# Pallet handling robot arm

**Who and why**
- Builders of machining cells need a floor-mounted, six-axis robot arm that moves loaded pallets between racks and machine tools.
- They fit it into their own cells and supply the cabinet, pallets and grippers.

**Performance**
- 270 kg at the tool flange; 2.7 m reach from the base axis to the wrist centre.
- Pallets travel level, with the load's centre up to 200 mm beyond the tool face and 150 mm off its axis.
- Close to the body, the load is briefly tipped to any angle to drain coolant.
- Stations all round the base, with no dead sector.
- Base, shoulder and elbow: at least 90°/s. Wrist joints: at least 100°/s.
- Repeatability ±0.1 mm; 60 moves an hour, round the clock.

**Fits into**
- Floor frame: twelve M20 threads on a 934 mm circle, in four groups of three, 7.5° apart.
- Foot within 1.1 m square; plugs may pass over one edge.
- At most 1,700 kg with everything that is bolted to it, for the hall crane.
- Tool side to ISO 9409-1-160-6-M10, with unattended gripper change.
- Cabinet: three-phase 400 V, 13.5 kW. Air: 6 bar. Lines cross a walkway.

**Environment and safety**
- Coolant mist and chips; IP65.
- The load stays up when power fails.
- Base, shoulder and elbow are physically stopped if the control fails.

**Service**
- Any motor can be changed on site, and the joint's zero found again without a measuring machine.

**Volume, cost, maker**
- 400 a year; build cost aim €32,000 without cabinet.
- The maker is a machine shop with a foundry. It can't grind gear teeth, and its drill jigs place holes within a 0.1 mm zone.

**Design reasoning**

**What the load asks of the shoulder**

At full reach the load's centre can lie 2.5 m ahead of the shoulder: 270 × 9.81 × 2.5 = 6.6 kN m. The arm adds its own weight. I estimate the link arm at 200 kg with its centre 0.55 m out, the forearm with its drives at 220 kg and 1.2 m, and the wrist at 100 kg and 2.1 m, together 5.7 kN m. So the shoulder holds about 12.3 kN m.

Lifting that at 101°/s takes 12.3 × 1.76 = 22 kW, and the cabinet gives 13.5. A bigger motor therefore doesn't solve it; the weight has to be balanced. A counterweight 0.6 m behind the shoulder would need 6,800 / (9.81 × 0.6) = 1,155 kg, which breaks the crane limit. I take a bought hydropneumatic cylinder, 50 mm bore and 32 mm rod, with gas at 175 bar. It pulls 20 kN with the link arm upright and, as the gas is squeezed, about 27.7 kN near level, on a lever of 0.246 m, and so gives 6.8 kN m. The drive is left with 5.5 kN m and about 10 kW.

**The chain of links**

The reach is 350 mm from base axis to shoulder, 1,150 to the elbow and 1,200 to the wrist centre. I consider driving the elbow from the shoulder through a parallel rod. That would take about 75 kg of motor and reducer off the elbow, worth 0.85 kN m at the shoulder. But the rod needs a second lever, and it folds flat long before the elbow has made the 275° that I want for working close to the body. The elbow drive stays at the elbow.

The link arm stands on one side of the forearm only. A fork would be stiffer in twist but needs a second bearing and a wider casting. The load's centre lies up to 250 + 150 mm to its side, so the payload twists the link arm with 2.65 × 0.4 = 1.06 kN m. A closed box some 260 mm wide and 165 deep at mid-length, with 24 mm walls, carries that at under 1 MPa of shear.

**Main joints**

At 2.7 m, one minute of backlash is 0.8 mm. That rules out ordinary planetary reducers for ±0.1 mm. All six joints get bought cycloidal reducers with their own main bearings.

| Joint | Motor, rated | Ratio | Rated at the joint | Speed |
|---|---|---|---|---|
| Base | 27 N m | 255 | 5.8 kN m | 105°/s |
| Shoulder | 27 N m | 265 | 6.05 kN m | 101°/s |
| Elbow | 26 N m | 250 | 5.5 kN m | 107°/s |

The torques allow for 85% efficiency. With the pallet level, the elbow needs 2.65 × 1.35 for the load and about 0.9 for the wrist, or 4.5 kN m. Base and shoulder share one motor type, and the three wrist motors are alike, which serves the cost aim.

A motor on the base axis would block the way for the cables. So it stands 159 mm to the side and drives a hollow reducer through 21 and 85 teeth. Ten lines rise through a tube of 96 mm bore, after a loose turn of 1.2 m in the base that takes up the twist.

"No dead sector" means more than one turn, and a fixed stop can't allow that. A steel ring lies loose round the base reducer. A lug on the column pushes its tail along until the tail meets a polyurethane buffer. The tail drifts 16.5° each way, and the base turns ±185°. Shoulder and elbow have plain lugs and buffers.

**A wrist without motors**

Three wrist motors weigh 28 kg. At the wrist they would add 28 × 9.81 × 1.5 = 0.4 kN m at the elbow compared with a place behind it, and they would sit in the coolant. I put them behind the elbow and run three concentric shafts, 35, 25 and 15 mm across, through the forearm. They turn at about motor speed, so they carry no more than 23 N m. The reducers at their ends make the torque.

The price is speed. At 175°/s of the flange the inner shaft runs at 175 × 150 / 6 = 4,375 rpm. Two needle bearings tie the shafts together about 570 mm ahead of the elbow; I estimate the first whirl at 5,100 rpm, still to be tested. Turning one wrist joint also turns the shafts of the next, and the controller has to take that out.

The hand is a fork round a slim neck, with a reducer on one side and a covered gear train on the other. With the load tipped, its centre is √(440² + 150²) = 465 mm from the wrist centre: 1.23 kN m, and about 1.3 with the hand's own weight. The fourth joint is rated for 1.4 and the fifth for 1.5 kN m.

**Castings, plates and gears**

At 400 a year a pattern pays for itself, and a welded box would need jigs, welders' hours and stress relief. So the large links are sand castings. Base frame, column, link arm, neck and hand are ductile iron, for stiffness. The forearm and wrist housing are long and ride far out, where iron would weigh about 2.6 times as much, so they are aluminium A356 in the T6 temper, with 12 mm walls in the forearm.

Aluminium needs care under screws. Each of the twelve M10 screws that hold the wrist housing clamps with 48 kN, so their heads bear on one steel ring 10 mm thick. Friction then carries 12 × 48 × 0.15 × 0.045 = 3.9 kN m, against a peak of 3.35. A torque wrench can leave a fifth less, 3.1, so a closer way of tightening must be set.

The spur gears are 42CrMo4. Carburised teeth would need grinding, which this shop can't do. They are hobbed, finished after the quench and then nitrided, which leaves their form alone.

The foot is a steel plate 1,000 mm square and 40 thick. With the arm stretched out, the moment about the base is some 15 kN m. Doubled for hard braking, that gives 4 × 30 / (12 × 0.934) = 11 kN in the worst M20. Eight M24 bolts hold the base frame, and two pins place it. The jigs scatter the pins' distance by up to ±0.20 mm. Two round pins with 0.05 of play would bear ±0.05, so one is a diamond pin, and the pair bears ±0.21.

**Lines, sealing, assembly**

The cables of the elbow and wrist motors run inside the link arm and make an open loop at the elbow. Air and field bus run in a 46 mm hose to a valve terminal on the forearm, and on to a bought tool changer for 300 kg. A coil spring on a sheet tray draws the hose back. On the walkway a folded steel cover, 70 mm high, lies over the lines. People would trip on its upright sides, so a ramp of 3 mm sheet is screwed along each one and rises 1 in 3 to its roof. Both need grit in their paint, which the model doesn't show yet. A walker of 100 kg in the middle of a ramp bends it with 1 × 0.21 / 4 = 0.05 kN m, some 120 MPa in a strip 300 mm wide; the roof gets some 145, and S355 yields at 355. Ten screw anchors, which come with the arm, hold the ramps to the floor. Cover and ramps take 770 mm of the walkway.

Covers over oil and over the sensor board have O-rings, and shafts have lip seals. Assembly runs upward from the base: reducer, column, shoulder drive, link arm, balancer, forearm, then the wrist, whose gear sets are built on the bench. The motors come out from outside. Each joint has a sprung pin, which a gauge presses into a steel notch to find its zero again.

**Check against the brief**

- Payload: to be tested. The shoulder needs 5.5 kN m stretched out and by estimate up to 5.8 in other poses, against 6.05. That margin is thin, and gas 10 °C colder takes 0.2 kN m of it, so the gas charge must be set for the coldest hall and the weighed links.
- Reach: met as rounded, 2,696 mm, since the link arm stops 5° short of level.
- Load centre and tipping: to be tested. The fourth joint needs about 1.3 kN m against 1.4. With the forearm level, the elbow needs 2.65 × 1.67 for the load and about 1 for the arm, 5.4 against 5.5. Both sums must be redone with weighed parts.
- All-round work: met, 370°.
- Speed: to be tested with the full load. The gearing gives 101°/s at the slowest main joint and 113°/s at the slowest wrist joint, but a lift at full reach then asks some 11 kW of the 5.7 kW shoulder motor for a moment. Its torque curve has to allow that.
- Repeatability, and motor heat at 60 moves an hour: to be tested. Life round the clock isn't shown; reducers, gears and bearings need a sum for it.
- Mass: met, 1,493 of 1,700 kg.
- Foot: met, 1,000 mm square; the motor plug passes one edge by about 40 mm.
- Floor frame: met, twelve 22 mm holes on 934 mm, in threes 7.5° apart.
- Tool flange: met for bolt circle, threads, centring bore, dowel hole and rim in nominal size; the standard's fits have still to be specified. The rim is 200 mm across, since a tool that centres on it wouldn't fit one of 190. It is 28 mm thick, so that the sixth joint's notch can sit at its back. The pin's ear ends 12 mm behind the tool's face; at 2 mm such a tool's collar would strike it, and now a collar 10 mm deep passes.
- Gripper change: met on the arm's side; each gripper needs the changer's other half. The changer's maker has to confirm the load's moment, 2.65 × 0.25 = 0.66 kN m.
- Power: to be tested. A full-speed lift leaves little for the other joints; what all draw together must be added up first.
- Air and walkway: met for air; the air line runs through to the changer. Met for the walkway from the plate's edge on: the lines are covered for 1.5 m, with a ramp along each side and anchors in the floor. The last 0.3 m to the plugs lies open beside the plate, where people can trip: it needs a cover, unless the buyer confirms that the walkway stays clear of it.
- IP65: to be tested.
- Power failure: met. The shoulder brake holds 40 × 265 = 10.6 kN m against 5.8, the elbow's 32 × 250 = 8.0 against 5.4, and those of the wrist at least 1.8 against 1.3.
- Stops: fitted on all three joints, but missed for base and shoulder, whose buffers are too small. The loaded arm at full reach and speed brings some 5.9 kJ to the base's and 4 kJ to the shoulder's, which even over their whole 40 mm makes 147 and 100 kN. Both joints need longer absorbers, with the lugs and the buffers' seats sized to match. The elbow's stop is to be tested. I estimate 100 to 120 MPa in the aluminium links in a hard stop, so they depend on the T6 temper.
- Service: met for finding the zero, but missed for the shoulder motor, which can't be changed safely yet. The brakes sit in the motors, so the arm must be propped first, and a prop can't keep an empty arm from swinging up: the balancer's 6.8 kN m outweighs its 5.7. No arm may go out until the shoulder has a lock that holds it both ways while its motor is out. It must grip at whatever angle a dead motor leaves the arm, and hold some 4 kN m with the pallet set down; what it grips, and how it is reached, has still to be worked out.
- Cost: not costed; the parts have to be priced against the €32,000. Shared motors, sand castings, bought reducers and nitrided gears serve it.

The model doesn't have the shoulder lock yet, and of the ramps' ten screw anchors it has only the holes.

Two limits remain. The wrist joints have no hard stops, and with the tool hose fitted each cell must narrow the ±350° of the fourth and sixth joints.

design.py (build123d, millimetres) builds the pieces and their assembly, and ends with product, the parts list, where each made piece names the folder of its shop programs. Its other words: bodies: what moves as one, the first standing still; joins: how the copies of a body hold; joints: a tree, each at 0 in the pose drawn; loops: pins that close a linkage; couples: gears, screws, belts and cables; followers: pushed along until they touch; springs: their two ends; cables: drawn only; order: each copy with the way it comes from, and how far; show: about six seconds of the product at work; stands: false if it is held, hung or bolted down; mounted: what a wall, door or bench holds; pushed: stays until it is moved on; yearly: how many are made in a year; spec: the ratings, loads, sizes and flows of such a product; drives: what moves each axis; tools: tool points with their payload; tolerances: datums, sizes and fits that matter, by piece. Part 1 of 6:

FILE: design.py
"""Six-axis heavy arm for a pallet handling cell: 270 kg payload, 2.7 m reach, on its base plate, with dress pack and tool coupling."""

import math
from bisect import bisect
from functools import cache
from itertools import accumulate

from build123d import *


# ---------------------------------------------------------------- axes
A2_OUT, A2_UP = 350, 675  # shoulder, from A1 and from the mounting face
LINK = 1150  # A2 to A3
FORE, DROP = 1200, 41  # A3 to the wrist centre: along, down
HAND = 240  # wrist centre to the flange
BASE_TURN = 65
LEAN = 39
A1_SWING, A2_BACK, A2_AHEAD, A3_OPEN, A3_SHUT, A5_SWING, ROLL = 185, 50, 85, 120, 155, 122.5, 350

# ---------------------------------------------------------------- screws, fits
PITCH = {3: 0.5, 4: 0.7, 5: 0.8, 6: 1, 8: 1.25, 10: 1.5, 12: 1.75, 14: 1.5, 16: 2, 20: 2.5, 24: 3}  # M14 is fine: oil ports
CLEAR = {3: 3.4, 4: 4.5, 5: 5.5, 6: 6.6, 8: 9, 10: 11, 12: 13.5, 16: 17.5, 24: 25}
HEAD = {3: (5.5, 2.5), 4: (7, 3), 5: (8.5, 4), 6: (10, 5), 8: (13, 6), 10: (16, 8), 12: (18, 10), 16: (24, 14)}  # ISO 4762: head, key
KEY = {19: (6, 6, 28, 3.5, 2.8), 32: (10, 8, 50, 5, 3.3)}  # DIN 6885 by shaft: width, height, length, depth in shaft and hub
SHAFT_KEY = {3: (12, 1.8, 1.4), 4: (12, 2.5, 1.8), 5: (12, 3, 2.3), 8: (28, 4, 3.3)}  # DIN 6885 B by width: length, depth in shaft and hub; hollow shafts take a smaller key
SHRINK = {15: 0.03, 25: 0.05, 35: 0.06, 45: 0.08, 122: 0.09}  # interference on ground seats by diameter: twice their tolerance
SNUG = 0.012  # interference of bearings and keyed gears that shoulders and rings hold
PLAY, RUNNING = 0.05, 0.03  # clearance of pilots and slip fits; of needles on their shaft
WIDE_PLAY = 0.15  # clearance of pilots over 100 across
DIAMOND, DIAMOND_LAND = {"Diamond pin": (20, 65, 25, 0.05), "Coupling dowel": (10, 20, 12, 0.04)}, 2.5  # diamond pins: diameter, length, length and interference of the shank; width of their two lands
PORT, GAUGE = 14, 10  # threads of oil plugs and gauge cartridges
SQUEEZED = {2: 1.55, 3: 2.3}  # room of an O-ring by its cord: 23% squeeze
GROOVE_W, REGISTER = 3, 3.5 + SQUEEZED[3]  # groove of a cord of 2; depth of a motor's register, with an O-ring on its floor
SEALING_T = 1  # copper ring under the head of a screw whose hole leads out of a sealed room
SNAP_RING, SNAP_GROOVE, SHIM_T = {15: (14.4, 17.9, 1.2), 25: (24.4, 28.4, 1.2)}, 1.3, 1  # SW 15 and SW 25

# ---------------------------------------------------------------- base
PLATE, PLATE_R, PLATE_EDGE, PLATE_T = 1000, 80, 3, 40
FOOT_CIRCLE, FOOT_SPREAD, FOOT_R, FOOT_T, ANCHOR_CIRCLE, ANCHOR_HOLE = 780, 10, 432, 35, 934, 22
BASE_H, BASE_RIB = 200, 24
TUNNEL_END, TUNNEL_W, TUNNEL_H, PANEL_T = 440, 330, 170, 3
APRON_R = (246, 370)  # a cover on the panel's roof that closes the gap round the base frame
TUNNEL_ROOF, WINDOW, WINDOW_Z, BULKHEAD = 164, (280, 112, 24), 84, (266, 290)  # the closed room behind the connectors
STOP_RING, STOP_TAIL, STOP_T, TOWER_H = (441, 490), 344, 40, 250  # the trailing stop, a ring that turns on the A1 reducer, and its towers
BUFFER_D, BUFFER_H, BUFFER_SEAT = 56, 40, 6  # solid polyurethane, in compression
# End stops: the moving lug (radius from, to, half its angle), radius and height of the buffers, and degrees from the end of the range to them
STOP = {"A1": ((248, 280, 5), 314, 220, 1.5), "A2": ((204, 264, 7), 234, 110, 0.5), "A3": ((168, 222, 8), 195, 131, 0.5)}
STOP_SWING = A1_SWING + STOP["A1"][3] + 2 * STOP["A1"][0][2] - 180
EAR_T, EAR_W, GAUGE_GAP, NOTCH = 10, 22, 20, (8, 6, 12, 4)  # mastering: ear of a cartridge, from its seat to the notch's; shank and head of the notch
# Both seats of a gauge are milled in the same holding as their casting's seat of that axis, which keeps the gap within 0.3
SEAT_STOCK, EAR_SEAT, NOTCH_PAD = 2.5, 12, 20  # cast on for it; from the cartridge back to the end of the cut; pad under a notch
DUCT_L, DUCT_W, DUCT_H, DUCT_T, DUCT_AT = 1525, 268, 70, 3, (502, -630)
RAMP_RUN, RAMP_LIP, RAMP_FOOT = 210, 30, 40  # of the ramps along the duct: slope, lip on its roof, foot on the floor
DUCT_SCREWS = [(x, s * (DUCT_W - RAMP_LIP) / 2) for s in (-1, 1) for x in (-600, 0, 600)]  # from the duct's middle

# ---------------------------------------------------------------- column (heights from the mounting face)
TABLE_D, SKIRT, TABLE_FOOT, CEILING, DECK, DECK_PAD = 524, 242, 270, 332, 360, 365
A1_MODULE, A1_TEETH, A1_MOTOR_ANGLE = 3, (21, 85), -40
A1_CENTRES = A1_MODULE * sum(A1_TEETH) / 2
A1_GEAR_Z, A1_GEAR_W, A1_SLEEVE, A1_SEAL, A1_SEAL_Z = 288, 30, 122, (120, 140, 7), 332
TUBE_D, TUBE_BORE, TUBE_L = 104, 96, 215
CHEEK_FACE, CHEEK_WALL, MOTOR_WELL, A2_MOTOR_FACE = 62, 22, 258, -6
CHEEK = [(65, 200, -238), (12, 194, -248), (-41, 170, -246), (-94, 155, -232), (-147, 150, -204), (-200, 149, -152)]  # y, radius, x of the front foot
CHEEK_HEEL = -74
PIVOT, LEVER, BALANCER_Y, PIN_D, PIN_SEAT, EYE_W = (720, -100), 255, 255, 45, 222, 32  # balancer: pivot from A2, lever on the link arm
EYE_AT, EYE_BALL, EYE_RACE = BALANCER_Y - PIN_SEAT - EYE_W / 2, 60, 25  # GE45: the shoulder of its pin, its sphere, the width of its outer ring
CAP_T, CAP_NIP = 10, 0.5  # the pin ends short of the inner ring, so the cap clamps that on the shoulder
RDC_AT, RDC_L, RDC_W, RDC_H, RDC_LID_T = (138, 76), 146, 100, 40, 4  # resolver box
BOARD_L, BOARD_W, BOARD_T, BOARD_Z = 112, 80, 1.6, 10

# ---------------------------------------------------------------- link arm: x from A2 to A3, y rearward, z outward
LINK_WALL, LINK_MID, LINK_SEAT = 24, 205, 184
LINK_ROWS = [(x, -w, w, z0, z1, (3, 5), LINK_MID) for x, w, z0, z1 in [(-200, 200, 156, 296), (20, 199, 156, 310), (200, 168, 162, 334), (450, 138, 172, 338), (730, 122, 172, 332), (900, 123, 166, 304), (1030, 146, 161, 268), (1135, 161, 160, 240), (1312, 162, 160, 230)]]
LINK_ENDS = dict(start=(200, "z"), end=(162, "z"))
LINK_HOLDERS, LINK_PAD, LINK_BRACKET_X, LINK_BRACKET_PAD = (205, 700), 342, 965, 302
CLIPS, CLIP_D, CLIP_REACH, CLIP_SPACER, LINK_EARTH = (86, LINK - 68), 42, 34, 12, (LINK + 20, 68)  # the harness inside it

# ---------------------------------------------------------------- forearm: x forward from A3, y up, z toward the link arm
FORE_WALL, FORE_FRONT, FORE_REAR, FORE_D = 12, 750, -174, 214
FORE_ROWS = [(*row, 0) for row in [(-170, -168, 66, -95, 91, 4.5), (-95, -172, 98, -102, 90, 4.5), (0, -172, 108, -105, 89, 4), (110, -168, 105, -106, 90, 3.6), (250, -162, 90, -107, 106, 3), (450, -154, 74, -107, 108, 2.5), (640, -149, 67, -107, 107, 2.1), (753, -148, 66, -107, 107, 2)]]
A3_FACE, A3_MOTOR_FACE, A3_POCKET = 92, -36, 186
FORE_LUG = (680, 36)  # a cast datum pad on top, behind the wrist
LOAD_Y, LOAD_POSTS = 100, [(214, -31), (214, 31)]  # tapped bosses on top, for a supplementary load
HARNESS_HOLES, HARNESS_D, HARNESS_FACE, HARNESS_WALL = {1: (272, 20), -1: (218, 4)}, 64, 108, 26  # on the side of the link arm and on the other
MOTOR_PLATE_T, MOTOR_PLATE_W, MOTOR_PLATE_H, MOTOR_PLATE_UP, MOTOR_PLATE_OFF = 32, 244, 262, -4, -8
# The wrist's shafts run at about the motors' speed, so they carry no more than 23 N m; the reducers at their ends make the torque.
WRIST_MODULE, WRIST_TEETH, GEAR_W = 2, {"A4": (35, 37), "A5": (35, 41), "A6": (31, 32)}, 12
WRIST_MOTORS = {"A4": (0, -72), "A5": (-64, 41), "A6": (47.8, 41)}  # across and up from A4
GEAR_AT = {"A4": 103, "A5": 131, "A6": 159}  # front of each gear's teeth, behind A3
HUB_SEAL, HUB_BEARING, HUB_L = 13, 18, 27  # from there: seal and bearing of the next shaft inside
NESTED = {"A4": ("A5 shaft seal", "6905"), "A5": ("A6 shaft seal", "6002")}
PINION_BEARING = {"A4": 101, "A5": 113}  # mouth of the seat that carries the pinion's nose, behind A3
WAVE_WASHER = (39.2, 46.6, 0.6, 2.2)  # bore, outside, sheet, fitted height: the nose's bearing slides in that seat, and 90 N keep the pinion on the motor's shoulder
SHAFT = {"A4": (35, 28, 717), "A5": (25, 19.3, 833), "A6": (15, 0, 798)}  # diameter, bore, x of the front end
SOCKET_HEAD = 25.4 * 5 / 8  # of the A6 shaft, as the bar comes
# Two needle bearings with 0.03 of play tie the three shafts together: they first whirl at 5100 rpm, and run to 4375. Depths are from the front ends
CAGE_W, TRACK_D, TRACK_L = 13, 29, 170  # the A5 shaft's cage, and its hardened and ground track in the A4 tube
CAGE_Z = SHAFT["A5"][-1] - SHAFT["A4"][-1] + TRACK_L - CAGE_W - 4
STEADY_DEPTH, STEADY_LEAD = 255, 20.2  # the A6 shaft's drawn cup: the floor of its reamed seat in the soft end of the A5 tube, and the bore that leads to it
SPLINE = {"A4": (0.6, 56), "A5": (0.5, 48), "A6": (0.5, 24)}  # module and teeth of their couplings, which are packed with MoS2 paste
SPLINE_L, SPLINE_RELIEF, RELIEF_R, SOCKET_L = 24, 12, 1, 26  # the couplings float, for the forearm grows more than the shafts when warm
BACKLASH, SPLINE_PLAY = 0.1, 0.05
GEAR_KEY = {"A1": 8, "A4": 3, "A5": 3, "A6": 5, "cross": 5}  # the keyways of A4 and A5 are filled with sealant

# ---------------------------------------------------------------- wrist: z rearward from the wrist centre, x up, y toward the A5 barrel
HOUSING_REAR, HOUSING_WEB, HOUSING_NOSE, NECK_SEAT = 448, (378, 400), 122, 188
CARRIER_RING = (64, 109, 10)  # one steel washer under all screws of the A4 carrier, on a milled seat: 125 MPa on the aluminium, and 3.9 kN m by friction
NECK_W, NECK_H, HEAD_D, HEAD_FACES, NECK_FLANGE, NECK_PILOT = 80, 90, 128, (40, -47), (152, 15), 112
NECK_BEARING, NECK_ROOT = 182, (108, 92, 34)  # the rear bearing lies within the flange, and the shank flares into it
NECK_RECESS, RECESS_DEPTH = [(50, 28), (20, -6)], 3  # cast into the top of the head, beside the barrel: half its length at two places across
FORK, BARREL_FACE, CHEEK_D, GEAR_FACE, GEAR_FLOOR, SIDE_COVER_T = (46, -50), 90, 134, -96, -64, 9
CARTRIDGE_D, CARTRIDGE_T, CARTRIDGE_PILOT, CARTRIDGE_Y = 80, 6, 56, -44
CARTRIDGE_SEAL = 76  # the upper cartridge passes out of the oil room: an O-ring lies on this step of its flange, and its screws have sealing rings
CROSS, CUP_D, CUP_FACE = 116, 190, 186  # second cross shaft and A6 seat, from the wrist centre
SPUR_TEETH = (25, 33)
MITRE = {"A5": (57.5, 9, 30, 24, 43, 40), "A6": (38, 8, 15, 13, 27, 26)}  # pitch circle, face, bore, hub from, hub to, hub
MITRE_TEETH = {"A5": 23, "A6": 19}
MITRE_KEY, MITRE_SCREW_Z, THRUST = {"A5": 4, "A6": 5}, 37.5, (15, 28, 4)
MITRE_KEY_END = MITRE["A6"][3] + SHAFT_KEY[MITRE_KEY["A6"]][0]
FLANGE_D, FLANGE_CIRCLE, FLANGE_PILOT = 200, 160, 100  # ISO 9409-1-160-6-M10
ADAPTER_T, ADAPTER_PILOT, CHANGER_D, CHANGER_H, TONGUE_ANGLE, TONGUE_R = 22, 6, 160, 45, -20, 150

# ---------------------------------------------------------------- dress pack, in the forearm's axes
HOSE_D, HOSE_Y, HOLDER_H, HOLDER_BOLTS, SHEET_T, BRACKET_T = 46, 163, 42, 24, 3, 5
FORE_HOLDERS = [(579, 135, -9), (155, HOSE_Y, -1)]
TRAY_Y, TRAY_REAR, TRAY_FRONT, RAIL_Y, RAIL_Z, RAIL_W = 127, -358, 117, 198, -158, 38
TRAY_POSTS, TRAY_DRAIN = [(-135, -50), (-40, -84), (60, -84), (98, -48)], (30, -120)
END_HOLDER = (92, TRAY_Y + SHEET_T + HOLDER_H, -246)
BRIDGE_X, HOOK_X, STRAP_W = -72, -176, 43
SPRING_D, SPRING_WIRE, SPRING_PITCH = 58, 4, 21
SPRING_PATH = [(108, -1), (84, -1), (0, 4), (-70, 3), (-167, -18), (-250, -65), (-298, -116), (-313, -169), (-282, -224), (-194, -248), (-101, -250), (-77, -250)]  # x, z
VALVE_Y, VALVE_SCREWS, TERMINAL_SCREWS = 42, [(457, -110), (274, -110)], [(494, -178), (494, -202), (320, -190)]
BRACKET_Y, HOSE_BRACKET_X, CABLE_BRACKET_X, BRACKET_ROOT, BRACKET_HOLDER_Z = 88, 324, 230, 105, 233
WIDE_HOLDER_BOLTS = 76  # spare holes in the hose bracket

# Servo motors: flange, its thickness, pilot, bolt circle, screw, shaft, its length, then (width, end) of stator housing, brake housing (wrist only) and cap
MOTOR = {"Main": (176, 14, 130, 215, 12, 32, 58, (172, 168), (124, 250)), "Elbow": (176, 14, 130, 215, 12, 32, 58, (172, 162), (124, 224)), "Wrist": (110, 10, 95, 130, 8, 19, 40, (108, 136), (106, 166), (84, 186))}
BRAKE = {"Main": (114, 44), "Elbow": (114, 39), "Wrist": (80, 26)}  # diameter and length; those of the large motors lie in the cap
# Cycloidal reducers, z = 0 on the seat of the case: case (d, from, to), flange (d, thickness), its screws (count, circle, thread), carrier (d, from, to, bore), its screws
REDUCER = {
    "A1": ((380, -30, 62), (440, 30), (24, 410, 12), (340, -30, 70, 124), (24, 308, 12)),
    "A2": ((330, -32, 78), (395, 30), (24, 365, 12), (290, -32, 92, 50), (18, 235, 16)),
    "A3": ((270, -26, 54), (322, 18), (36, 298, 10), (230, -26, 66, 32), (24, 190, 12)),
    "A4": ((160, -56, 40), (196, 16), (24, 180, 8), (130, -56, 54, 50), (12, 90, 10)),
    "A5": ((160, -40, 34), (214, 18), (36, 194, 6), (124, -50, 38, 36), (10, 96, 12)),
    "A6": ((156, -23, 20), (190, 16), (16, 174, 8), (130, -23, 27, 22), (12, 80, 10)),
}
RATIO = {"A1": 63, "A2": 265, "A3": 250, "A4": 209, "A5": 205, "A6": 150}
BEARING = {
    "6001": (12, 28, 8), "6002": (15, 32, 9), "6206": (30, 62, 16), "6306": (30, 72, 19), "6905": (25, 42, 9), "6906": (30, 47, 9), "6907": (35, 55, 10),
    "16010": (50, 80, 10), "30202": (15, 35, 11.75), "HK1512": (15, 21, 12), "HK152012": (15, 20, 12), "GE45": (45, 68, 32),
}
SEAL = {  # rotary shaft seals: shaft, bore, width
    "Shaft seal": A1_SEAL, "A4 shaft seal": (35, 47, 7), "A5 shaft seal": (25, 40, 5), "A6 shaft seal": (15, 30, 5), "Bevel shaft seal": (15, 21, 4), "Neck seal": (30, 72, 10), "Fork seal": (50, 80, 5),
}


# ================================================================ helpers
def polar(r, angle):
    return r * math.cos(math.radians(angle)), r * math.sin(math.radians(angle))


def ring(count, d, start=0.0, at=(0, 0)):
    """Points evenly round a bolt circle."""
    return [(at[0] + x, at[1] + y) for x, y in (polar(d / 2, start + 360 * k / count) for k in range(count))]


def plane(origin, z, x=None):
    return Plane(origin=origin, z_dir=z, x_dir=x or ((0, 1, 0) if abs(z[0]) > 0.9 else (1, 0, 0)))


def level(z, x=0, y=0):
    return plane((x, y, z), (0, 0, 1))


def under(z, x=0, y=0):
    return plane((x, y, z), (0, 0, -1))


def upright(angle):
    """The plane through the z axis at this angle: its x points outward, its y up."""
    return plane((0, 0, 0), (*polar(1, angle - 90), 0), (*polar(1, angle), 0))


def corners(points):
    """An outline's corners, with those that carry a third number chamfered by it."""
    out = []
    for before, p, after in zip([points[-1], *points], points, [*points[1:], points[0]]):
        here = Vector(p[0], p[1])
        ways = [(Vector(q[0], q[1]) - here).normalized() * p[2] for q in (before, after)] if len(p) > 2 else [Vector()]
        out += [((here + way).X, (here + way).Y) for way in ways]
    return out


def radii(profile):
    """A turned profile of (diameter, z[, chamfer]) as (radius, z)."""
    return corners([(p[0] / 2, *p[1:]) for p in profile])


def outline(points, z=0.0):
    """A face through points (x, y[, corner radius])."""
    area = sum(p[0] * q[1] - p[1] * q[0] for p, q in zip(points, [*points[1:], points[0]]))
    face = Face(Wire.make_polygon([(p[0], p[1], z) for p in points[:: 1 if area > 0 else -1]]))
    for x, y, r in (p for p in points if len(p) > 2):
        face = face.fillet_2d(r, [face.vertices().sort_by_distance((x, y, z))[0]])
    return face


def oblong(w, h, r, x=0, y=0):
    return outline([(x + i * w / 2, y + j * h / 2, *([r] if r else [])) for i, j in ((-1, -1), (1, -1), (1, 1), (-1, 1))])


def hexagon(flats):
    return outline(ring(6, flats / math.cos(math.pi / 6)))


def disc(d, x=0, y=0):
    return Face(Wire.make_circle(d / 2, level(0, x, y)))


def spun(profile, on=Plane.XY):
    """The solid of a profile of (diameter, z[, chamfer]) about the normal of a plane."""
    return Solid.revolve(on * Face(Wire.make_polygon([(r, 0, z) for r, z in radii(profile)])), 360, Axis(on.origin, on.z_dir))


def turn(profile, on=Plane.XY, mode=Mode.ADD):
    """Feature: revolves a profile of (diameter, z[, chamfer])."""
    revolve(on * Face(Wire.make_polygon([(r, 0, z) for r, z in radii(profile)])), Axis(on.origin, on.z_dir), mode=mode)


def pad(face, on, height, taper=0, mode=Mode.ADD):
    """Feature: extrudes a face that is drawn on a plane."""
    extrude(on * face, abs(height), dir=on.z_dir * math.copysign(1, height), taper=taper, mode=mode)


def holes(on, points, d, depth):
    """Feature: holes from a plane into the piece."""
    add([Solid.make_cylinder(d / 2, depth + 4, Plane(on.from_local_coords((x, y, 4)), on.x_dir, -on.z_dir)) for x, y in points], mode=Mode.SUBTRACT)


def tapped(on, points, thread, engaged):
    """Feature: blind tapped holes, drilled past the screw's tip."""
    holes(on, points, thread, math.ceil(engaged + 3 * PITCH[thread] + 1))


def seats(on, steps, reach=60):
    """Feature: faces and bores about the normal of a plane, each (diameter, depth of the floor[, depth of the mouth, which gets a lead-in])."""
    for d, floor, *mouth in steps:
        top = [(d, -mouth[0] - 1), (d + 2, -mouth[0])] if mouth else [(d, reach)]
        turn([(0, -floor), (d, -floor), *top, (0, top[-1][1])], on, Mode.SUBTRACT)


def flats(on, patches, reach=30):
    """Feature: pads milled down to a plane, each (x, y, length, width)."""
    for x, y, length, width in patches:
        pad(oblong(length, width, 10.5, x, y), on, reach, mode=Mode.SUBTRACT)


def groove(centre_line, on):
    """Feature: the groove of an O-ring with a cord of 2, along the edge of a face."""
    pad(Face(centre_line.outer_wire().offset_2d(GROOVE_W / 2), [centre_line.outer_wire().offset_2d(-GROOVE_W / 2)]), on, -SQUEEZED[2], mode=Mode.SUBTRACT)


def port(on, depth=26):
    """Feature: a tapped oil port; a deep one goes on as its core hole."""
    holes(on, [(0, 0)], PORT - PITCH[PORT], depth)
    holes(on, [(0, 0)], PORT, depth if depth < 30 else 16)


def boss(on, d, height):
    """Feature: a round boss that ends on a plane."""
    turn([(0, 0), (d, 0, 1.5), (d + height / 8, -height), (0, -height)], on)


def sector(r0, r1, half, angle=0):
    """A lug between two radial flanks."""
    inner = r0 / math.cos(math.radians(half))
    return outline([polar(inner, angle - half), polar(r1, angle - half), polar(r1, angle), polar(r1, angle + half), polar(inner, angle + half)])


def behind_buffer(angle, way, points):
    """Points (along the radius at angle, behind it[, corner radius]); way is the sense in which the lug arrives."""
    return [(*tuple(Vector(u, way * v).rotate(Axis.Z, angle))[:2], *r) for u, v, *r in points]


def buffer_seats(on, axis, faces):
    """The seats of two buffers whose faces lie on radii; faces: (angle, way)."""
    _, r, z, _ = STOP[axis]
    way_to = lambda angle: on.from_local_coords((*polar(1, angle), 0)) - on.origin
    return [Plane(on.from_local_coords((*behind_buffer(angle, way, [(r, BUFFER_H)])[0], z)), on.z_dir, way_to(angle - way * 90)) for angle, way in faces]


def ear(on, reach, width=EAR_W, tip=EAR_W / 2):
    """Feature: the ear of a gauge cartridge as it is cast, reaching along -x."""
    pad(outline([(-reach, -width / 2), (tip, -EAR_W / 2, 9), (tip, EAR_W / 2, 9), (-reach, width / 2)]), on.offset(SEAT_STOCK), -EAR_T - SEAT_STOCK)


def ear_seat(on):
    """Feature: the milled seat of a gauge cartridge, and its thread."""
    pad(oblong(3 * EAR_SEAT, 2 * EAR_W, 0, EAR_SEAT / 2, 0), on, SEAT_STOCK + 1, mode=Mode.SUBTRACT)
    holes(on, [(0, 0)], GAUGE, EAR_T)


def dowel_holes(on, points, d, depth):
    """Feature: blind reamed holes, with the point of their drill."""
    for x, y in points:
        turn([(0, 4), (d, 4), (d, -depth), (0, -depth - 0.3 * d)], on.shift_origin(on.from_local_coords((x, y, 0))), Mode.SUBTRACT)


def notch_hole(on):
    dowel_holes(on, [(0, 0)], NOTCH[0], NOTCH[1] + 2)


def spur(module, teeth):
    """The face of an involute spur gear, a tooth on +x."""
    r = module * teeth / 2
    base, root, tip = r * math.cos(math.radians(20)), r - 1.25 * module, r + module
    involute = lambda q: math.tan(a := math.acos(min(1, base / q))) - a
    half = lambda q: math.degrees((math.pi * module / 2 - BACKLASH) / (2 * r) + involute(r) - involute(q))
    start, edges = max(base, root), []
    flank = [start + (tip - start) * f for f in (0, 0.4, 1)]
    for k in range(teeth):
        a, step = 360 * k / teeth, 360 / teeth
        for side in (-1, 1):
            edges.append(Edge.make_three_point_arc(*(polar(q, a + side * half(q)) for q in flank)))
            if start > root:
                edges.append(Edge.make_line(polar(root, a + side * half(start)), polar(start, a + side * half(start))))
        edges.append(Edge.make_three_point_arc(polar(tip, a - half(tip)), polar(tip, a), polar(tip, a + half(tip))))
        edges.append(Edge.make_three_point_arc(polar(root, a + half(start)), polar(root, a + step / 2), polar(root, a + step - half(start))))
    return Face(Wire.combine(edges)[0])


def teeth_on(module, teeth, z0, z1):
    """Feature: cuts the tooth spaces into a turned blank."""
    pad(Face(Wire.make_circle(module * (teeth / 2 + 2)), [spur(module, teeth).outer_wire()]), level(z0 - 1), z1 - z0 + 2, mode=Mode.SUBTRACT)


def meshed(toward, teeth, mate, mate_turn=0.0):
    """The turn of a gear that lies in the direction toward from its mate."""
    return toward + 180 + 180 / teeth + (toward - mate_turn) * mate / teeth


def bent(line, t, r):
    """The side view of a bent sheet: line runs along one face through sharp corners, the metal lies to its left, r is the inside radius."""
    p = [Vector(*q) for q in line]
    ways = [(b - a).normalized() for a, b in zip(p, p[1:])]
    left = [Vector(-w.Y, w.X) for w in ways]
    near, far = [tuple(p[0])[:2]], [tuple(p[0] + left[0] * t)[:2]]
    for k in range(1, len(p) - 1):
        inside_left = ways[k - 1].cross(ways[k]).Z > 0
        across = p[k] + (left[k - 1] + left[k]) * (t / (1 + left[k - 1].dot(left[k])))
        near.append((p[k].X, p[k].Y, r + t * inside_left))
        far.append((across.X, across.Y, r + t * (not inside_left)))
    return outline([*near, tuple(p[-1])[:2], tuple(p[-1] + left[-1] * t)[:2], *far[::-1]])


def section(x, y0, y1, z0, z1, n, mid, slope):
    """The outline across X at x: y0 to y1 wide at height mid, z0 to z1 high. n: 2 an ellipse, 3 full, 6 nearly square; (above, below). Both halves lean in from mid by slope, the draft."""
    y, half, edges = (y0 + y1) / 2, (y1 - y0) / 2, []
    for high, power in zip((z1 - mid, z0 - mid), n):
        lean = min(slope * abs(high), 0.6 * half)
        turns = [k * math.pi / 400 for k in range(401)]
        rise = [abs(math.sin(t)) ** (2 / power) if 0 < k < 400 else 0 for k, t in enumerate(turns)]
        fine = [(x, y + (half - lean * r) * math.copysign(abs(math.cos(t)) ** (2 / power), math.cos(t)), mid + high * r) for t, r in zip(turns, rise)]
        run = [0, *accumulate(math.dist(a, b) for a, b in zip(fine, fine[1:]))]
        spots = [(bisect(run, s := run[-1] * k / 12) - 1, s) for k in range(1, 12)]
        points = [Vector(fine[0]), *(Vector(fine[i]) + (Vector(fine[i + 1]) - Vector(fine[i])) * ((s - run[i]) / (run[i + 1] - run[i])) for i, s in spots), Vector(fine[-1])]
        ways = [Vector(0, -lean, way * high).normalized() * (run[-1] / 12) for way in (1, -1)]
        edges.append(Edge.make_spline(points, ways, parameters=list(range(13)), scale=False))
    return Wire(edges)


def rounded(s, depth):
    """Rows that close the end s over depth, as a barrel about z."""
    x, y0, y1, z0, z1, n, mid = s
    y, out = (y0 + y1) / 2, []
    for f in (0.12, 0.2, 0.3, 0.4, 0.5, 0.6, 0.7, 0.8, 0.87, 0.93, 0.97, 0.99, 1):
        fz = 1 - (1 - f) ** 4 * 1.3
        out.append((x + depth * (1 - math.sqrt(1 - f * f)), y + (y0 - y) * f, y + (y1 - y) * f, mid + (z0 - mid) * fz, mid + (z1 - mid) * fz, n, mid))
    return out


def even(rows):
    """Rows at even steps, on curves that pass through the given ones and never overshoot them."""
    flat = [(*r[:5], *(r[5] if isinstance(r[5], tuple) else (r[5], r[5])), r[6]) for r in rows]
    steps = [math.hypot(b[0] - a[0], max(abs(v - u) for u, v in zip(a[1:5], b[1:5]))) for a, b in zip(flat, flat[1:])]
    rates = [[(v - u) / h for u, v in zip(a, b)] for a, b, h in zip(flat, flat[1:], steps)]
    slopes = [rates[0], *([2 * p * q / (p + q) if p * q > 0 else 0 for p, q in zip(a, b)] for a, b in zip(rates, rates[1:])), rates[-1]]
    out, count = [], min(max(round(sum(steps) / 45), 20), 40)
    for i in range(count):
        s, k = i * sum(steps) / (count - 1), 0
        while k < len(steps) - 1 and s > steps[k]:
            s, k = s - steps[k], k + 1
        t, h = s / steps[k], steps[k]
        r = [(1 + 2 * t) * (1 - t) ** 2 * a + t * (1 - t) ** 2 * h * p + t * t * (3 - 2 * t) * b + t * t * (t - 1) * h * q for a, b, p, q in zip(flat[k], flat[k + 1], slopes[k], slopes[k + 1])]
        out.append((*r[:5], (r[5], r[6]), r[7]))
    return out


def body(rows, wall=0.0, start=None, end=None, past=8.0, draft=1.5):
    """A smooth solid along X through rows (x, y0, y1, z0, z1, n, mid). start, end: (depth, "z") closes that end as a barrel. With wall: the room inside, which runs past an open end."""
    if wall:
        slope = lambda k, i: (rows[min(k + 1, len(rows) - 1)][i] - rows[max(k - 1, 0)][i]) / (rows[min(k + 1, len(rows) - 1)][0] - rows[max(k - 1, 0)][0])
        rows = [(r[0], *(r[i] + wall * math.hypot(1, slope(k, i)) * (1 if i % 2 else -1) for i in range(1, 5)), *r[5:]) for k, r in enumerate(rows)]
    for way, how in ((1, start), (-1, end)):
        first, rest = (rows[0], rows[1:]) if way > 0 else (rows[-1], rows[-2::-1])
        first = (first[0] + way * (wall if how else -past * bool(wall)), *first[1:])
        rows = ((rounded(first, way * (how[0] - wall)) if how else [first]) + rest)[::way]
    rows = even(rows)
    near = [(rows[max(k - 1, 0)], rows[min(k + 1, len(rows) - 1)]) for k in range(len(rows))]
    steep = [min(math.hypot(1, max(abs(b[1] - a[1]), abs(b[2] - a[2])) / (b[0] - a[0])), 4) for a, b in near]
    return Solid.make_loft([section(*r, math.tan(math.radians(draft)) * s) for r, s in zip(rows, steep)])


def case_screws(axis):
    """The A3 circle is broken over the A6 pinion; every sixth place of the A5 circle is left to the cover."""
    count, circle, _ = REDUCER[axis][2]
    return [p for k, p in enumerate(ring(count, circle, 180 / count)) if (axis != "A3" or p[0] > 2 - circle / 2) and (axis != "A5" or k % 6)]


def carrier_screws(axis):
    """The A1 circle is broken for the pinion, the A5 circle for the neck's bore."""
    count, circle, _ = REDUCER[axis][4]
    return ring(count, circle)[2:-1] if axis == "A1" else ring(count, circle, 18)[1:-1] if axis == "A5" else ring(count, circle, 180 / count)


DOME_SCREWS = ring(*REDUCER["A5"][2][:2], 180 / REDUCER["A5"][2][0])[::6]
CARRIER_DOWELS = {"A4": (10, ring(2, 110, 90)), "A5": (8, [polar(REDUCER["A5"][4][1] / 2, a) for a in (108, 252)]), "A6": (8, ring(2, 112))}  # diameter, places
CARRIER_PLAY = 0.2  # of these dowels in the driven piece, which a pilot centres


def motor_screws(kind, at=(0, 0)):
    return ring(4, MOTOR[kind][3], 45, at)


# ================================================================ base: x toward the connector panel, z = 0 on the mounting face
FEET = (45, 135, 225, 315)
FOOT_BOLTS = [polar(FOOT_CIRCLE / 2, a + s * FOOT_SPREAD) for a in FEET for s in (-1, 1)]
FOOT_PINS = [polar(FOOT_CIRCLE / 2, a) for a in FEET[1::2]]
FOOT_GUSSET = [(340, 155), (383, 155), (372, 205), (340, 205)]  # fills the nook between a foot and the tunnel
PANEL_SCREWS = [(x, s * (TUNNEL_W / 2 - 10)) for x in (262, 320) for s in (-1, 1)]
A1_FACES = [(180 + way * (STOP_SWING + STOP["A1"][0][2]), way) for way in (-1, 1)]
A1_BUFFERS = buffer_seats(Plane.XY, "A1", A1_FACES)
TOWER = [(285, BUFFER_H), (344, BUFFER_H), (330, 70), (324, 108, 8), (272, 108, 8)]  # at its top; the column's lug passes 6 inside it
TOWER_TOPS = [outline(behind_buffer(*face, [(u, v, 10.5) for u, v in ((262, 28), (354, 28), (354, 118), (262, 118))])) for face in A1_FACES]  # milled
A1_GAUGE_AT = (310, 213)  # radius and angle
A1_NOTCH = plane((*polar(*A1_GAUGE_AT), TOWER_H), (0, 0, 1), (*polar(1, A1_GAUGE_AT[1]), 0))
TUNNEL_FRONT = plane((TUNNEL_END, 0, WINDOW_Z), (1, 0, 0))
TUNNEL_SCREWS = [(i * x, j * y) for x, y in ((156, 50), (52, 72)) for i in (-1, 1) for j in (-1, 1)]
TUNNEL_SEAL = oblong(WINDOW[0] + 12, WINDOW[1] + 12, WINDOW[2] + 6)
buffer_flat = lambda axis, angle, way: outline(behind_buffer(angle, way, [(STOP[axis][1] + i * 48, BUFFER_H - j, 10.5) for i, j in ((-1, 0), (1, 0), (1, 24), (-1, 24))]))  # milled beside a buffer's seat
buffer_floor = lambda axis: STOP[axis][2] - BUFFER_D / 2 - 1
BASE_SEATS = [(STOP_RING[1] + 4, 0), (REDUCER["A1"][0][0], 40, 0)]
FOOT_FLATS = [(*polar(FOOT_CIRCLE / 2, a + s * FOOT_SPREAD), 62) for a in FEET for s in (-1, 1)]
TUNNEL_FLATS = [(330, s * (TUNNEL_W / 2 - 10), 240, 40) for s in (-1, 1)]
DATUM_EDGES = [oblong(24, 100, 11, -384, side * 200) for side in (-1, 1)]  # on the two feet opposite the panel


def foot_outline(angle):
    rim = [(*polar(FOOT_R / math.cos(math.radians(9)), angle + a), r) for a, r in ((-18, 55), (0, 300), (18, 55))]
    return outline([polar(290, angle - 33), *rim, polar(290, angle + 33)])


@cache
def base_outside():
    with BuildPart() as base:
        turn([(0, -3), (690, -3), (686, 20, 4), (644, 24, 8), (478, 176, 12), (452, BASE_H + 3), (0, BASE_H + 3)])
        for angle in FEET:
            pad(foot_outline(angle), level(-3), FOOT_T + 5, taper=3)
        for angle, way in A1_FACES:
            pad(outline(behind_buffer(angle, way, [(u, v - 2.5 * (v == BUFFER_H), *r) for u, v, *r in TOWER])), level(TOWER_H + SEAT_STOCK), 10 - TOWER_H - SEAT_STOCK, taper=-1.1)
            pad(outline(behind_buffer(angle, way, [(200, 54), (300, 54), (300, 86), (200, 86)])), level(-3), buffer_floor("A1") - 1, taper=1.3)
        pad(oblong(TUNNEL_END - 144, TUNNEL_W + 8, 6, TUNNEL_END / 2 + 78, 0), level(-3), TUNNEL_ROOF + 3, taper=1.3)
        for side in (-1, 1):
            pad(outline([(x, side * y) for x, y in FOOT_GUSSET]), level(-3), FOOT_T + 5, taper=3)
            pad(outline([(200, side * TUNNEL_W / 2), (TUNNEL_END - 6, side * TUNNEL_W / 2, 6), (TUNNEL_END - 6, side * (TUNNEL_W / 2 - 22), 6), (200, side * (TUNNEL_W / 2 - 22))]), level(TUNNEL_ROOF - 1), TUNNEL_H - TUNNEL_ROOF + 3, taper=3)
    return base.part


@cache
def base_room():
    with BuildPart() as room:
        turn([(0, -40), (594, -40), (586, 8, 6), (412, 162, 6), (372, 164), (372, 240), (0, 240)])
        for angle in (a + s for a in FEET for s in (-FOOT_SPREAD, FOOT_SPREAD)):
            pad(outline([(250, 12), (330, 12), (330, 180), (190, 180), (190, 116)]), upright(angle).offset(-BASE_RIB / 2), BASE_RIB, mode=Mode.SUBTRACT)
        pad(oblong(*WINDOW), TUNNEL_FRONT.offset(12), BULKHEAD[1] - TUNNEL_END - 12)
        pad(oblong(150, *WINDOW[1:]), TUNNEL_FRONT.offset(BULKHEAD[0] - TUNNEL_END), -90)
        pad(disc(TUBE_BORE), TUNNEL_FRONT, -200)  # for the grommet
    return room.part


@cache
def base_casting():
    with BuildPart() as base:
        add(base_outside())
        add(base_room(), mode=Mode.SUBTRACT)
    return base.part


@cache
def make_base_frame():
    with BuildPart() as base:
        add(base_casting())
        flats(under(0), [(0, 0, PLATE, PLATE)])
        seats(level(BASE_H), BASE_SEATS[:1], 6)
        flats(level(TUNNEL_H), TUNNEL_FLATS, 10)
        seats(level(BASE_H), BASE_SEATS[1:])
        for x, y, d in FOOT_FLATS:
            seats(level(FOOT_T, x, y), [(d, 0)], 10)
        for edge in DATUM_EDGES:
            pad(edge, level(0), FOOT_T + 5, mode=Mode.SUBTRACT)
        holes(level(FOOT_T + 2), FOOT_BOLTS, CLEAR[24], 40)
        holes(level(FOOT_T + 2), FOOT_PINS, 20 + PLAY, 40)
        tapped(level(BASE_H), case_screws("A1"), 12, 20)
        for (angle, way), on in zip(A1_FACES, A1_BUFFERS):
            pad(buffer_flat("A1", angle, way), level(buffer_floor("A1")), TOWER_H, mode=Mode.SUBTRACT)
            tapped(on, [(0, 0)], 8, 14)
        for face in TOWER_TOPS:
            pad(face, level(TOWER_H), SEAT_STOCK + 1, mode=Mode.SUBTRACT)
        notch_hole(A1_NOTCH)
        flats(TUNNEL_FRONT, [(0, 0, TUNNEL_W + 30, TUNNEL_H + 30)])
        groove(TUNNEL_SEAL, TUNNEL_FRONT)
        tapped(TUNNEL_FRONT, TUNNEL_SCREWS, 6, 11)
        tapped(level(TUNNEL_H), PANEL_SCREWS, 8, 16)
    return base.part


def on_plate(points):
    return [tuple(Vector(x, y).rotate(Axis.Z, -BASE_TURN))[:2] for x, y in points]


ANCHORS = on_plate([polar(ANCHOR_CIRCLE / 2, a + s) for a in FEET for s in (-7.5, 0, 7.5)])  # for M20 bolts into the steel frame that is cast into the floor of the cell


@cache
def make_base_plate():
    with BuildPart() as plate:
        pad(oblong(PLATE, PLATE, PLATE_R), Plane.XY, PLATE_T)
        chamfer(plate.faces().sort_by(Axis.Z)[-1].edges(), PLATE_EDGE)
        holes(level(PLATE_T), on_plate(FOOT_BOLTS), 24, PLATE_T)
        holes(level(PLATE_T), on_plate(FOOT_PINS), 20, PLATE_T)
        holes(level(PLATE_T), ANCHORS, ANCHOR_HOLE, PLATE_T)
    return plate.part


@cache
def make_trailing_stop():
    """The column's lug takes its tail along, flank on flank, until that meets a buffer; so A1 turns more than once round."""
    with BuildPart() as stop:
        pad(sector(STOP_RING[0] / 2 + 10, STOP_TAIL, STOP["A1"][0][2], 180), Plane.XY, STOP_T)
        pad(disc(STOP_RING[1]), Plane.XY, STOP_T)
        holes(level(STOP_T), [(0, 0)], STOP_RING[0], STOP_T)
    return stop.part


# ================================================================ rotating column: x rearward, y toward the link arm, z = 0 on the mounting face
A2_AXIS = plane((-A2_OUT, 0, A2_UP), (0, 1, 0))  # its y points down
A2_SEAT, A2_MOTOR_SEAT = A2_AXIS.offset(CHEEK_FACE), plane((-A2_OUT, A2_MOTOR_FACE, A2_UP), (0, -1, 0))
A1_MOTOR_SEAT = plane((*polar(A1_CENTRES, A1_MOTOR_ANGLE), DECK_PAD), (0, 0, 1), (*polar(1, A1_MOTOR_ANGLE), 0))
TABLE_SEAT = plane((0, 0, TABLE_FOOT), (0, 0, -1), (*polar(1, A1_MOTOR_ANGLE), 0))
PIVOT_SEAT = plane((PIVOT[0] - A2_OUT, PIN_SEAT, A2_UP + PIVOT[1]), (0, 1, 0))
A2_FACES = [(90 + end + way * (STOP["A2"][0][2] + STOP["A2"][3]), way) for end, way in ((A2_BACK, 1), (-A2_AHEAD, -1))]
A2_BUFFERS, A2_LUG_TOP, LINK_LUG_END = buffer_seats(A2_AXIS, "A2", A2_FACES), 142, 76
radial = lambda on, r, angle, z: Plane(on.from_local_coords((*polar(r, angle), z)), on.z_dir, on.from_local_coords((*polar(1, angle), 0)) - on.origin)
A2_PORTS = (-90, 125)  # to fill and to drain
COLUMN_PORTS = [*(radial(A2_AXIS, 204, angle, 14) for angle in A2_PORTS), level(DECK_PAD, -10, 105)]
DECK_HOLDER = plane((-106, 170, DECK_PAD), (0, 0, 1), (*polar(1, 120), 0))  # where the supply hose starts
DECK_CLIP = (-180, 152)  # holds the harness down, under the sweep of the link arm
A1_GAUGE = A1_NOTCH.offset(GAUGE_GAP)
A2_GAUGE = Plane(A2_AXIS.from_local_coords((*polar(STOP["A2"][1], 120), LINK_LUG_END - GAUGE_GAP)), radial(A2_AXIS, 0, 120, 0).z_dir, -A2_AXIS.z_dir)  # the link arm is mastered 30 degrees back
A1_DRAIN, DRAIN_HOLE = radial(Plane.XY, 170, A1_MOTOR_ANGLE - 5.5 * 360 / REDUCER["A1"][4][0], 288), 24  # midway between two screws of the carrier, reached through a hole in the skirt
TUBE_SCREWS = ring(4, 120, A1_MOTOR_ANGLE + 45)
RDC_FEET = [(x, y) for x in (-32, 32) for y in (-22, 22)]
A1_SPIGOT = 282
COLUMN_SEATS = {
    "table": (TABLE_SEAT, [(352, 0), (A1_SPIGOT, 6 + SQUEEZED[3], 0)]),
    "seal": (under(CEILING - 2), [(A1_SEAL[1], A1_SEAL_Z + A1_SEAL[2] - CEILING + 2, 0), (A1_SEAL[0] + 6, 13)]),
    "tube": (level(DECK_PAD), [(140, 0), (TUBE_D, 26, 0)]),
    "A1 motor": (A1_MOTOR_SEAT, [(MOTOR["Main"][2], REGISTER, 0)]),
    "A2": (A2_SEAT, [(REDUCER["A2"][1][0] + 7, 0), (REDUCER["A2"][0][0], SQUEEZED[3] - REDUCER["A2"][0][1], 0)]),
    "A2 motor": (A2_MOTOR_SEAT, [(238, 0), (MOTOR["Main"][2], REGISTER, 0)]),
    "pivot": (PIVOT_SEAT, [(110, 0), (PIN_D, 54, 0)]),
}
DECK_FLATS = [(-10, 105, 40, 40), (*RDC_AT, RDC_L + 4, RDC_W + 4), (*polar(A1_CENTRES, A1_MOTOR_ANGLE), 250, 250)]


def cheek_section(y, r, front, wall=0):
    """The cheek from the side: a round head about A2 on two flanks that run down to the deck."""
    centre, r, ends = Vector(-A2_OUT, A2_UP), r - wall, []
    feet = [Vector(front + 1.2 * wall, DECK - 8 * (not wall)), Vector(CHEEK_HEEL - 1.2 * wall, DECK - 8 * (not wall))]
    for foot, side in zip(feet, (-1, 1)):
        ends.append(centre + (foot - centre).normalized().rotate(Axis.Z, side * math.degrees(math.acos(r / (foot - centre).length))) * r)
    a, b, c, d, top = (Vector(p.X, y, p.Y) for p in (feet[0], *ends, feet[1], centre + Vector(0, r)))
    return Wire([Edge.make_line(a, b), Edge.make_three_point_arc(b, top, c), Edge.make_line(c, d), Edge.make_line(d, a)])


HOOD_RIM = Plane((-A2_OUT, -122, 835), z_dir=(0.25, 1, -0.14))  # the hood over the A2 motor ends on a slant

PIVOT_ARM = [(CEILING - 40, -30, 150), (DECK + 4, -50, 222), (450, 70, 318), (A2_UP + PIVOT[1], 322, 412)]  # z, from x, to x


@cache
def column_casting():
    with BuildPart() as room:
        add(Solid.make_loft([cheek_section(min(max(y, CHEEK[-1][0] + CHEEK_WALL), CHEEK_FACE - CHEEK_WALL), r - (8 if y > 0 else 0), front, CHEEK_WALL) for y, r, front in CHEEK]))
        split(bisect_by=HOOD_RIM.offset(CHEEK_WALL))
        turn([(0, 60), (MOTOR_WELL, 60), (MOTOR_WELL + 4, 240), (0, 240)], A2_MOTOR_SEAT)
    with BuildPart() as cheek:
        add(Solid.make_loft([cheek_section(*row) for row in CHEEK]))
        split(bisect_by=HOOD_RIM)
        add(room.part, mode=Mode.SUBTRACT)
        turn([(0, A2_MOTOR_FACE - 3), (250, A2_MOTOR_FACE - 3), (256, -2), (366, -2), (380, 20), (388, 65), (0, 65)], A2_AXIS)
        turn([(0, -20), (64, -20), (64, 24), (314, 24), (322, 31), (322, 70), (0, 70)], A2_AXIS, Mode.SUBTRACT)
        holes(A2_AXIS.offset(24), [polar(140, angle) for angle in A2_PORTS], 30, 18)  # the oil ports open here, inside the O-ring
        for angle, way in A2_FACES:  # carry the buffers
            pad(outline(behind_buffer(angle, way, [(201, BUFFER_H - 2), (266, BUFFER_H - 2), (262, 92, 10), (186, 92, 6)])), A2_AXIS.offset(8), A2_LUG_TOP - 8)
            pad(outline(behind_buffer(angle, way, [(176, 8), (250, BUFFER_H), (246, 90), (132, 112)])), A2_AXIS.offset(8), CHEEK_FACE - 5)
        for on in COLUMN_PORTS[:2]:
            boss(on, 28, 32)
        ear(A2_GAUGE, 44, 34)
        pad(oblong(30, 30, 4, -32, 0), A2_GAUGE.offset(-2), 22)
    with BuildPart() as column:  # the lip of its skirt keeps the trailing stop down
        turn([(0, CEILING), (0, DECK), (TABLE_D - 8, DECK, 8), (TABLE_D, SKIRT, 3), (TABLE_D - 60, SKIRT, 2), (TABLE_D - 60, SKIRT + 12), (TABLE_D - 38, SKIRT + 24), (TABLE_D - 44, CEILING - 12, 8), (340, CEILING - 12, 8), (336, TABLE_FOOT - 3), (270, TABLE_FOOT - 3), (270, CEILING)])
        for angle in (20, 70, 130, 170, 210, 260):
            pad(outline([(160, 284), (250, 296), (250, CEILING + 5), (160, CEILING + 5)]), upright(angle).offset(-9), 18)
        turn([(0, -94), (108, -94, 6), (112, -10), (0, -10)], A1_MOTOR_SEAT)  # round the pinion
        for x, y in motor_screws("Main"):
            turn([(0, -40), (28, -40, 3), (32, -10), (0, -10)], A1_MOTOR_SEAT.shift_origin(A1_MOTOR_SEAT.from_local_coords((x, y, 0))))
        pad(oblong(178, 178, 16), A1_MOTOR_SEAT.offset(-24), 26)
        pad(oblong(RDC_L - 6, RDC_W - 6, 10, *RDC_AT), level(DECK - 2), 9)
        turn([(0, DECK - 2), (138, DECK - 2), (136, DECK_PAD + 2), (0, DECK_PAD + 2)])
        boss(COLUMN_PORTS[2].offset(2), 30, 9)
        boss(level(DECK_PAD, *DECK_CLIP), 22, 9)
        pad(oblong(34, 72, 8), DECK_HOLDER, -7)
        turn([(0, 260), (270, 260), (270, CEILING - 2, 6), (96, CEILING - 2), (96, DECK_PAD + 5), (0, DECK_PAD + 5)], mode=Mode.SUBTRACT)  # room of the A1 gear
        turn([(0, -82), (80, -82, 3), (82, 5), (0, 5)], A1_MOTOR_SEAT, Mode.SUBTRACT)
        pad(sector(*STOP["A1"][0]), level(BASE_H + 5), 115)  # meets the trailing stop
        ear(A1_GAUGE, 58, 44)
        boss(A1_DRAIN, 28, 22)
        holes(A1_DRAIN.offset(100), [(0, 0)], DRAIN_HOLE, 45)
        loft([level(z) * oblong(x1 - x0, 52, 16, (x0 + x1) / 2, 173) for z, x0, x1 in PIVOT_ARM])  # carries the balancer
        turn([(0, -78), (100, -78, 4), (96, 3), (0, 3)], PIVOT_SEAT)
        holes(PIVOT_SEAT, [(0, 0)], PIN_D - 7, 80)
        add(cheek.part)
    return column.part


@cache
def make_rotating_column():
    with BuildPart() as column:
        add(column_casting())
        flats(level(DECK_PAD), DECK_FLATS, 4)
        for (angle, way), on in zip(A2_FACES, A2_BUFFERS):
            pad(buffer_flat("A2", angle, way), A2_AXIS.offset(buffer_floor("A2")), 70, mode=Mode.SUBTRACT)
            tapped(on, [(0, 0)], 8, 14)
        for on, steps in COLUMN_SEATS.values():
            seats(on, steps, 4)
        tapped(TABLE_SEAT, carrier_screws("A1"), 12, 20)
        tapped(A1_MOTOR_SEAT, motor_screws("Main"), 12, 16)
        tapped(level(DECK_PAD), TUBE_SCREWS, 6, 10)
        tapped(level(DECK_PAD, *RDC_AT), RDC_FEET, 5, 9)
        tapped(A2_SEAT, case_screws("A2"), 12, 20)
        tapped(DECK_HOLDER, holder_screws(), 8, 13)
        tapped(level(DECK_PAD), [DECK_CLIP], 8, 11)
        tapped(A2_MOTOR_SEAT, motor_screws("Main"), 12, 16)
        for on, depth in zip(COLUMN_PORTS, (58, 58, 40)):
            port(on, depth)
        port(A1_DRAIN, 38)
        for on in (A1_GAUGE, A2_GAUGE):
            ear_seat(on)
    return column.part


# ================================================================ link arm
LINK_A2, LINK_A3 = CHEEK_FACE + REDUCER["A2"][3][2], A3_FACE + REDUCER["A3"][3][2]  # where the reducers' carriers bear
LEVER_AT = (LEVER * PIVOT[1] / math.hypot(*PIVOT), LEVER * PIVOT[0] / math.hypot(*PIVOT))  # in line with the pivot when the link arm is upright
LINK_SEATS = {
    "A2": (under(LINK_A2 - 6), [(350, 0), (REDUCER["A2"][3][0], 6, 0)]),
    "A3": (under(126, LINK), [(312, 0), (276, LINK_A3 - 131), (REDUCER["A3"][3][0], LINK_A3 - 126, LINK_A3 - 131)]),
    "A2 screws": (level(LINK_SEAT), [(268, 0)]),
    "A3 screws": (level(LINK_SEAT, LINK), [(214, 0)]),
    "lever": (level(PIN_SEAT, *LEVER_AT), [(84, 0), (PIN_D, 58, 0)]),
}
LINK_OPENINGS = [(0, 284), (LINK, 226)]
LINK_FLATS = [(x, 0, 60, 84) for x in LINK_HOLDERS]
LINK_BRACKET_FLATS = [(LINK_BRACKET_X, 5, 84, 50)]
LINK_BRACKET_SCREWS = [(LINK_BRACKET_X + s * 22, 2) for s in (-1, 1)]
CLIP_SCREWS = [(x, CLIP_REACH) for x in CLIPS]
ELBOW_PLUG, ELBOW_LUG_END = radial(level(0, LINK), 166, -LEAN, 180), 121  # the plug keeps a thread for a lifting eye clean
LINK_NOTCHES = [plane((-STOP["A2"][1], 0, LINK_LUG_END), (0, 0, -1)), plane((LINK - STOP["A3"][1], 0, ELBOW_LUG_END), (0, 0, -1))]
LUG_FLATS = [(0, 0, 72, 78)]  # the ends of both lugs, round their notches


def holder_screws(x=0, y=0):
    return [(x, y + s * HOLDER_BOLTS / 2) for s in (-1, 1)]


@cache
def link_outside():
    with BuildPart() as link:
        add(body(LINK_ROWS, **LINK_ENDS))
        turn([(0, LINK_A2 - 9), (326, LINK_A2 - 9), (336, 190), (0, 190)])
        turn([(0, 123), (300, 123), (305, 195), (0, 195)], level(0, LINK))
        pad(outline([(LEVER_AT[0] - 48, LEVER + 46, 46), (LEVER_AT[0] + 48, LEVER + 46, 46), (90, 160), (-130, 130)]), level(168), 46)  # the balancer's lug
        boss(level(PIN_SEAT + 3, *LEVER_AT), 76, 14)
        pad(sector(*STOP["A2"][0], 180), level(LINK_LUG_END - SEAT_STOCK), 130 + SEAT_STOCK)  # meets the A2 buffers
        pad(outline([(-150, -84), (-150, 84), (-258, 28), (-258, -28)]), level(A2_LUG_TOP + 6), 58)
        pad(sector(*STOP["A3"][0], 180), level(ELBOW_LUG_END - SEAT_STOCK, LINK), 54 + SEAT_STOCK)  # meets the A3 buffers
        for x in LINK_HOLDERS:
            pad(oblong(50, 74, 10, x, 0), level(LINK_PAD - 20), 22, taper=3)
        pad(oblong(76, 42, 10, LINK_BRACKET_X, 5), level(270), LINK_BRACKET_PAD - 268, taper=3)
        for x in (560, 690):
            pad(oblong(44, 40, 8, x, -92), level(285), 42, taper=3)  # pads for further holders
        for angle in (-LEAN - 32, -LEAN + 20):
            pad(oblong(34, 62, 6), radial(level(0, LINK), 165, angle, LINK_MID - 2), -22)  # pads for type plates
        boss(ELBOW_PLUG, 32, 24)
    return link.part


@cache
def link_room():
    with BuildPart() as room:
        add(body(LINK_ROWS, LINK_WALL, **LINK_ENDS))
        turn([(0, 140), (310, 140), (300, LINK_SEAT), (266, LINK_SEAT + 3), (0, LINK_SEAT + 3)], mode=Mode.SUBTRACT)
        turn([(0, 140), (250, 140), (240, LINK_SEAT), (212, LINK_SEAT + 3), (0, LINK_SEAT + 3)], level(0, LINK), Mode.SUBTRACT)
        for x, d in LINK_OPENINGS:
            turn([(0, LINK_MID - 4), (d, LINK_MID - 4), (d + 12, 380), (0, 380)], level(0, x))
            turn([(0, 90), (100, 90), (106, LINK_MID + 1), (0, LINK_MID + 1)], level(0, x))
        turn([(0, 90), (266, 90), (268, LINK_A3 - 8), (0, LINK_A3 - 8)], level(0, LINK))
    return room.part


@cache
def link_casting():
    with BuildPart() as link:
        add(link_outside())
        add(link_room(), mode=Mode.SUBTRACT)
    return link.part


@cache
def make_link_arm():
    with BuildPart() as link:
        add(link_casting())
        for on, steps in LINK_SEATS.values():
            seats(on, steps, 5)
        flats(level(LINK_PAD), LINK_FLATS, 4)
        flats(level(LINK_BRACKET_PAD), LINK_BRACKET_FLATS, 4)
        holes(level(LINK_SEAT), carrier_screws("A2"), CLEAR[16], 34)
        holes(level(LINK_SEAT, LINK), carrier_screws("A3"), CLEAR[12], 30)
        tapped(level(LINK_PAD), [p for x in LINK_HOLDERS for p in holder_screws(x)], 8, 13)
        tapped(level(LINK_BRACKET_PAD), LINK_BRACKET_SCREWS, 8, 12)
        tapped(level(LINK_SEAT), [*CLIP_SCREWS, LINK_EARTH], 8, 11)
        tapped(ELBOW_PLUG, [(0, 0)], PORT, 10)
        for on in LINK_NOTCHES:
            flats(on, LUG_FLATS, 4)
            notch_hole(on)
    return link.part


# ================================================================ forearm
A4_AXIS = plane((0, -DROP, 0), (1, 0, 0), (0, 0, -1))
REAR_SEAT = plane((FORE_REAR, -DROP, 0), (-1, 0, 0), (0, 0, 1))  # its x points to the link arm, its y up
top = lambda y: plane((0, y, 0), (0, 1, 0))  # its y is the forearm's -z
from_above = lambda points: [(x, -z, *rest) for x, z, *rest in points]
A3_FACES = [(end + way * (STOP["A3"][0][2] + STOP["A3"][3]), way) for end, way in ((180 - A3_OPEN, -1), (A3_SHUT - 180, 1))]
A3_BUFFERS, A3_LUG_TOP = buffer_seats(Plane.XY, "A3", A3_FACES), 158
A3_LUG = [*behind_buffer(*A3_FACES[0], [(164, BUFFER_H - 2), (223, BUFFER_H - 2)]), *behind_buffer(*A3_FACES[1], [(223, BUFFER_H - 2), (164, BUFFER_H - 2)]), *(polar(168, angle) for angle in (7, 17.5, 28))]  # one between both buffers
PLATE_SCREWS = [(MOTOR_PLATE_OFF + s * x, y) for x, y in ((70, 117), (113, 6), (113, -50), (104, -119)) for s in (-1, 1)]
PLATE_DOWELS = [(MOTOR_PLATE_OFF + s * 113, -85) for s in (-1, 1)]
PINION_ROOM = {"A4": 80, "A5": 80, "A6": 72}
pinion_seat = lambda axis: REAR_SEAT.shift_origin(REAR_SEAT.from_local_coords((*WRIST_MOTORS[axis], 0)))
behind_a3 = lambda z: -FORE_REAR - z  # as a depth under the rear face
HARNESS_SEATS = {side: plane((*at, side * HARNESS_FACE), (0, 0, side)) for side, at in HARNESS_HOLES.items()}
HARNESS_STEPS = [(HARNESS_D + 14, 0), (HARNESS_D, HARNESS_WALL + 1, 0)]
A3_PORT = radial(Plane.XY, 158, 90, 52)  # into the dry room behind the A3 reducer, where a leak shows
A3_GAUGE = plane((0, -STOP["A3"][1], ELBOW_LUG_END - GAUGE_GAP), (0, 0, -1), (0, -1, 0))  # mastered square to the link arm
A4_NOTCH_R = FORE_D / 2 + 1.5  # on a pad of the wrist housing
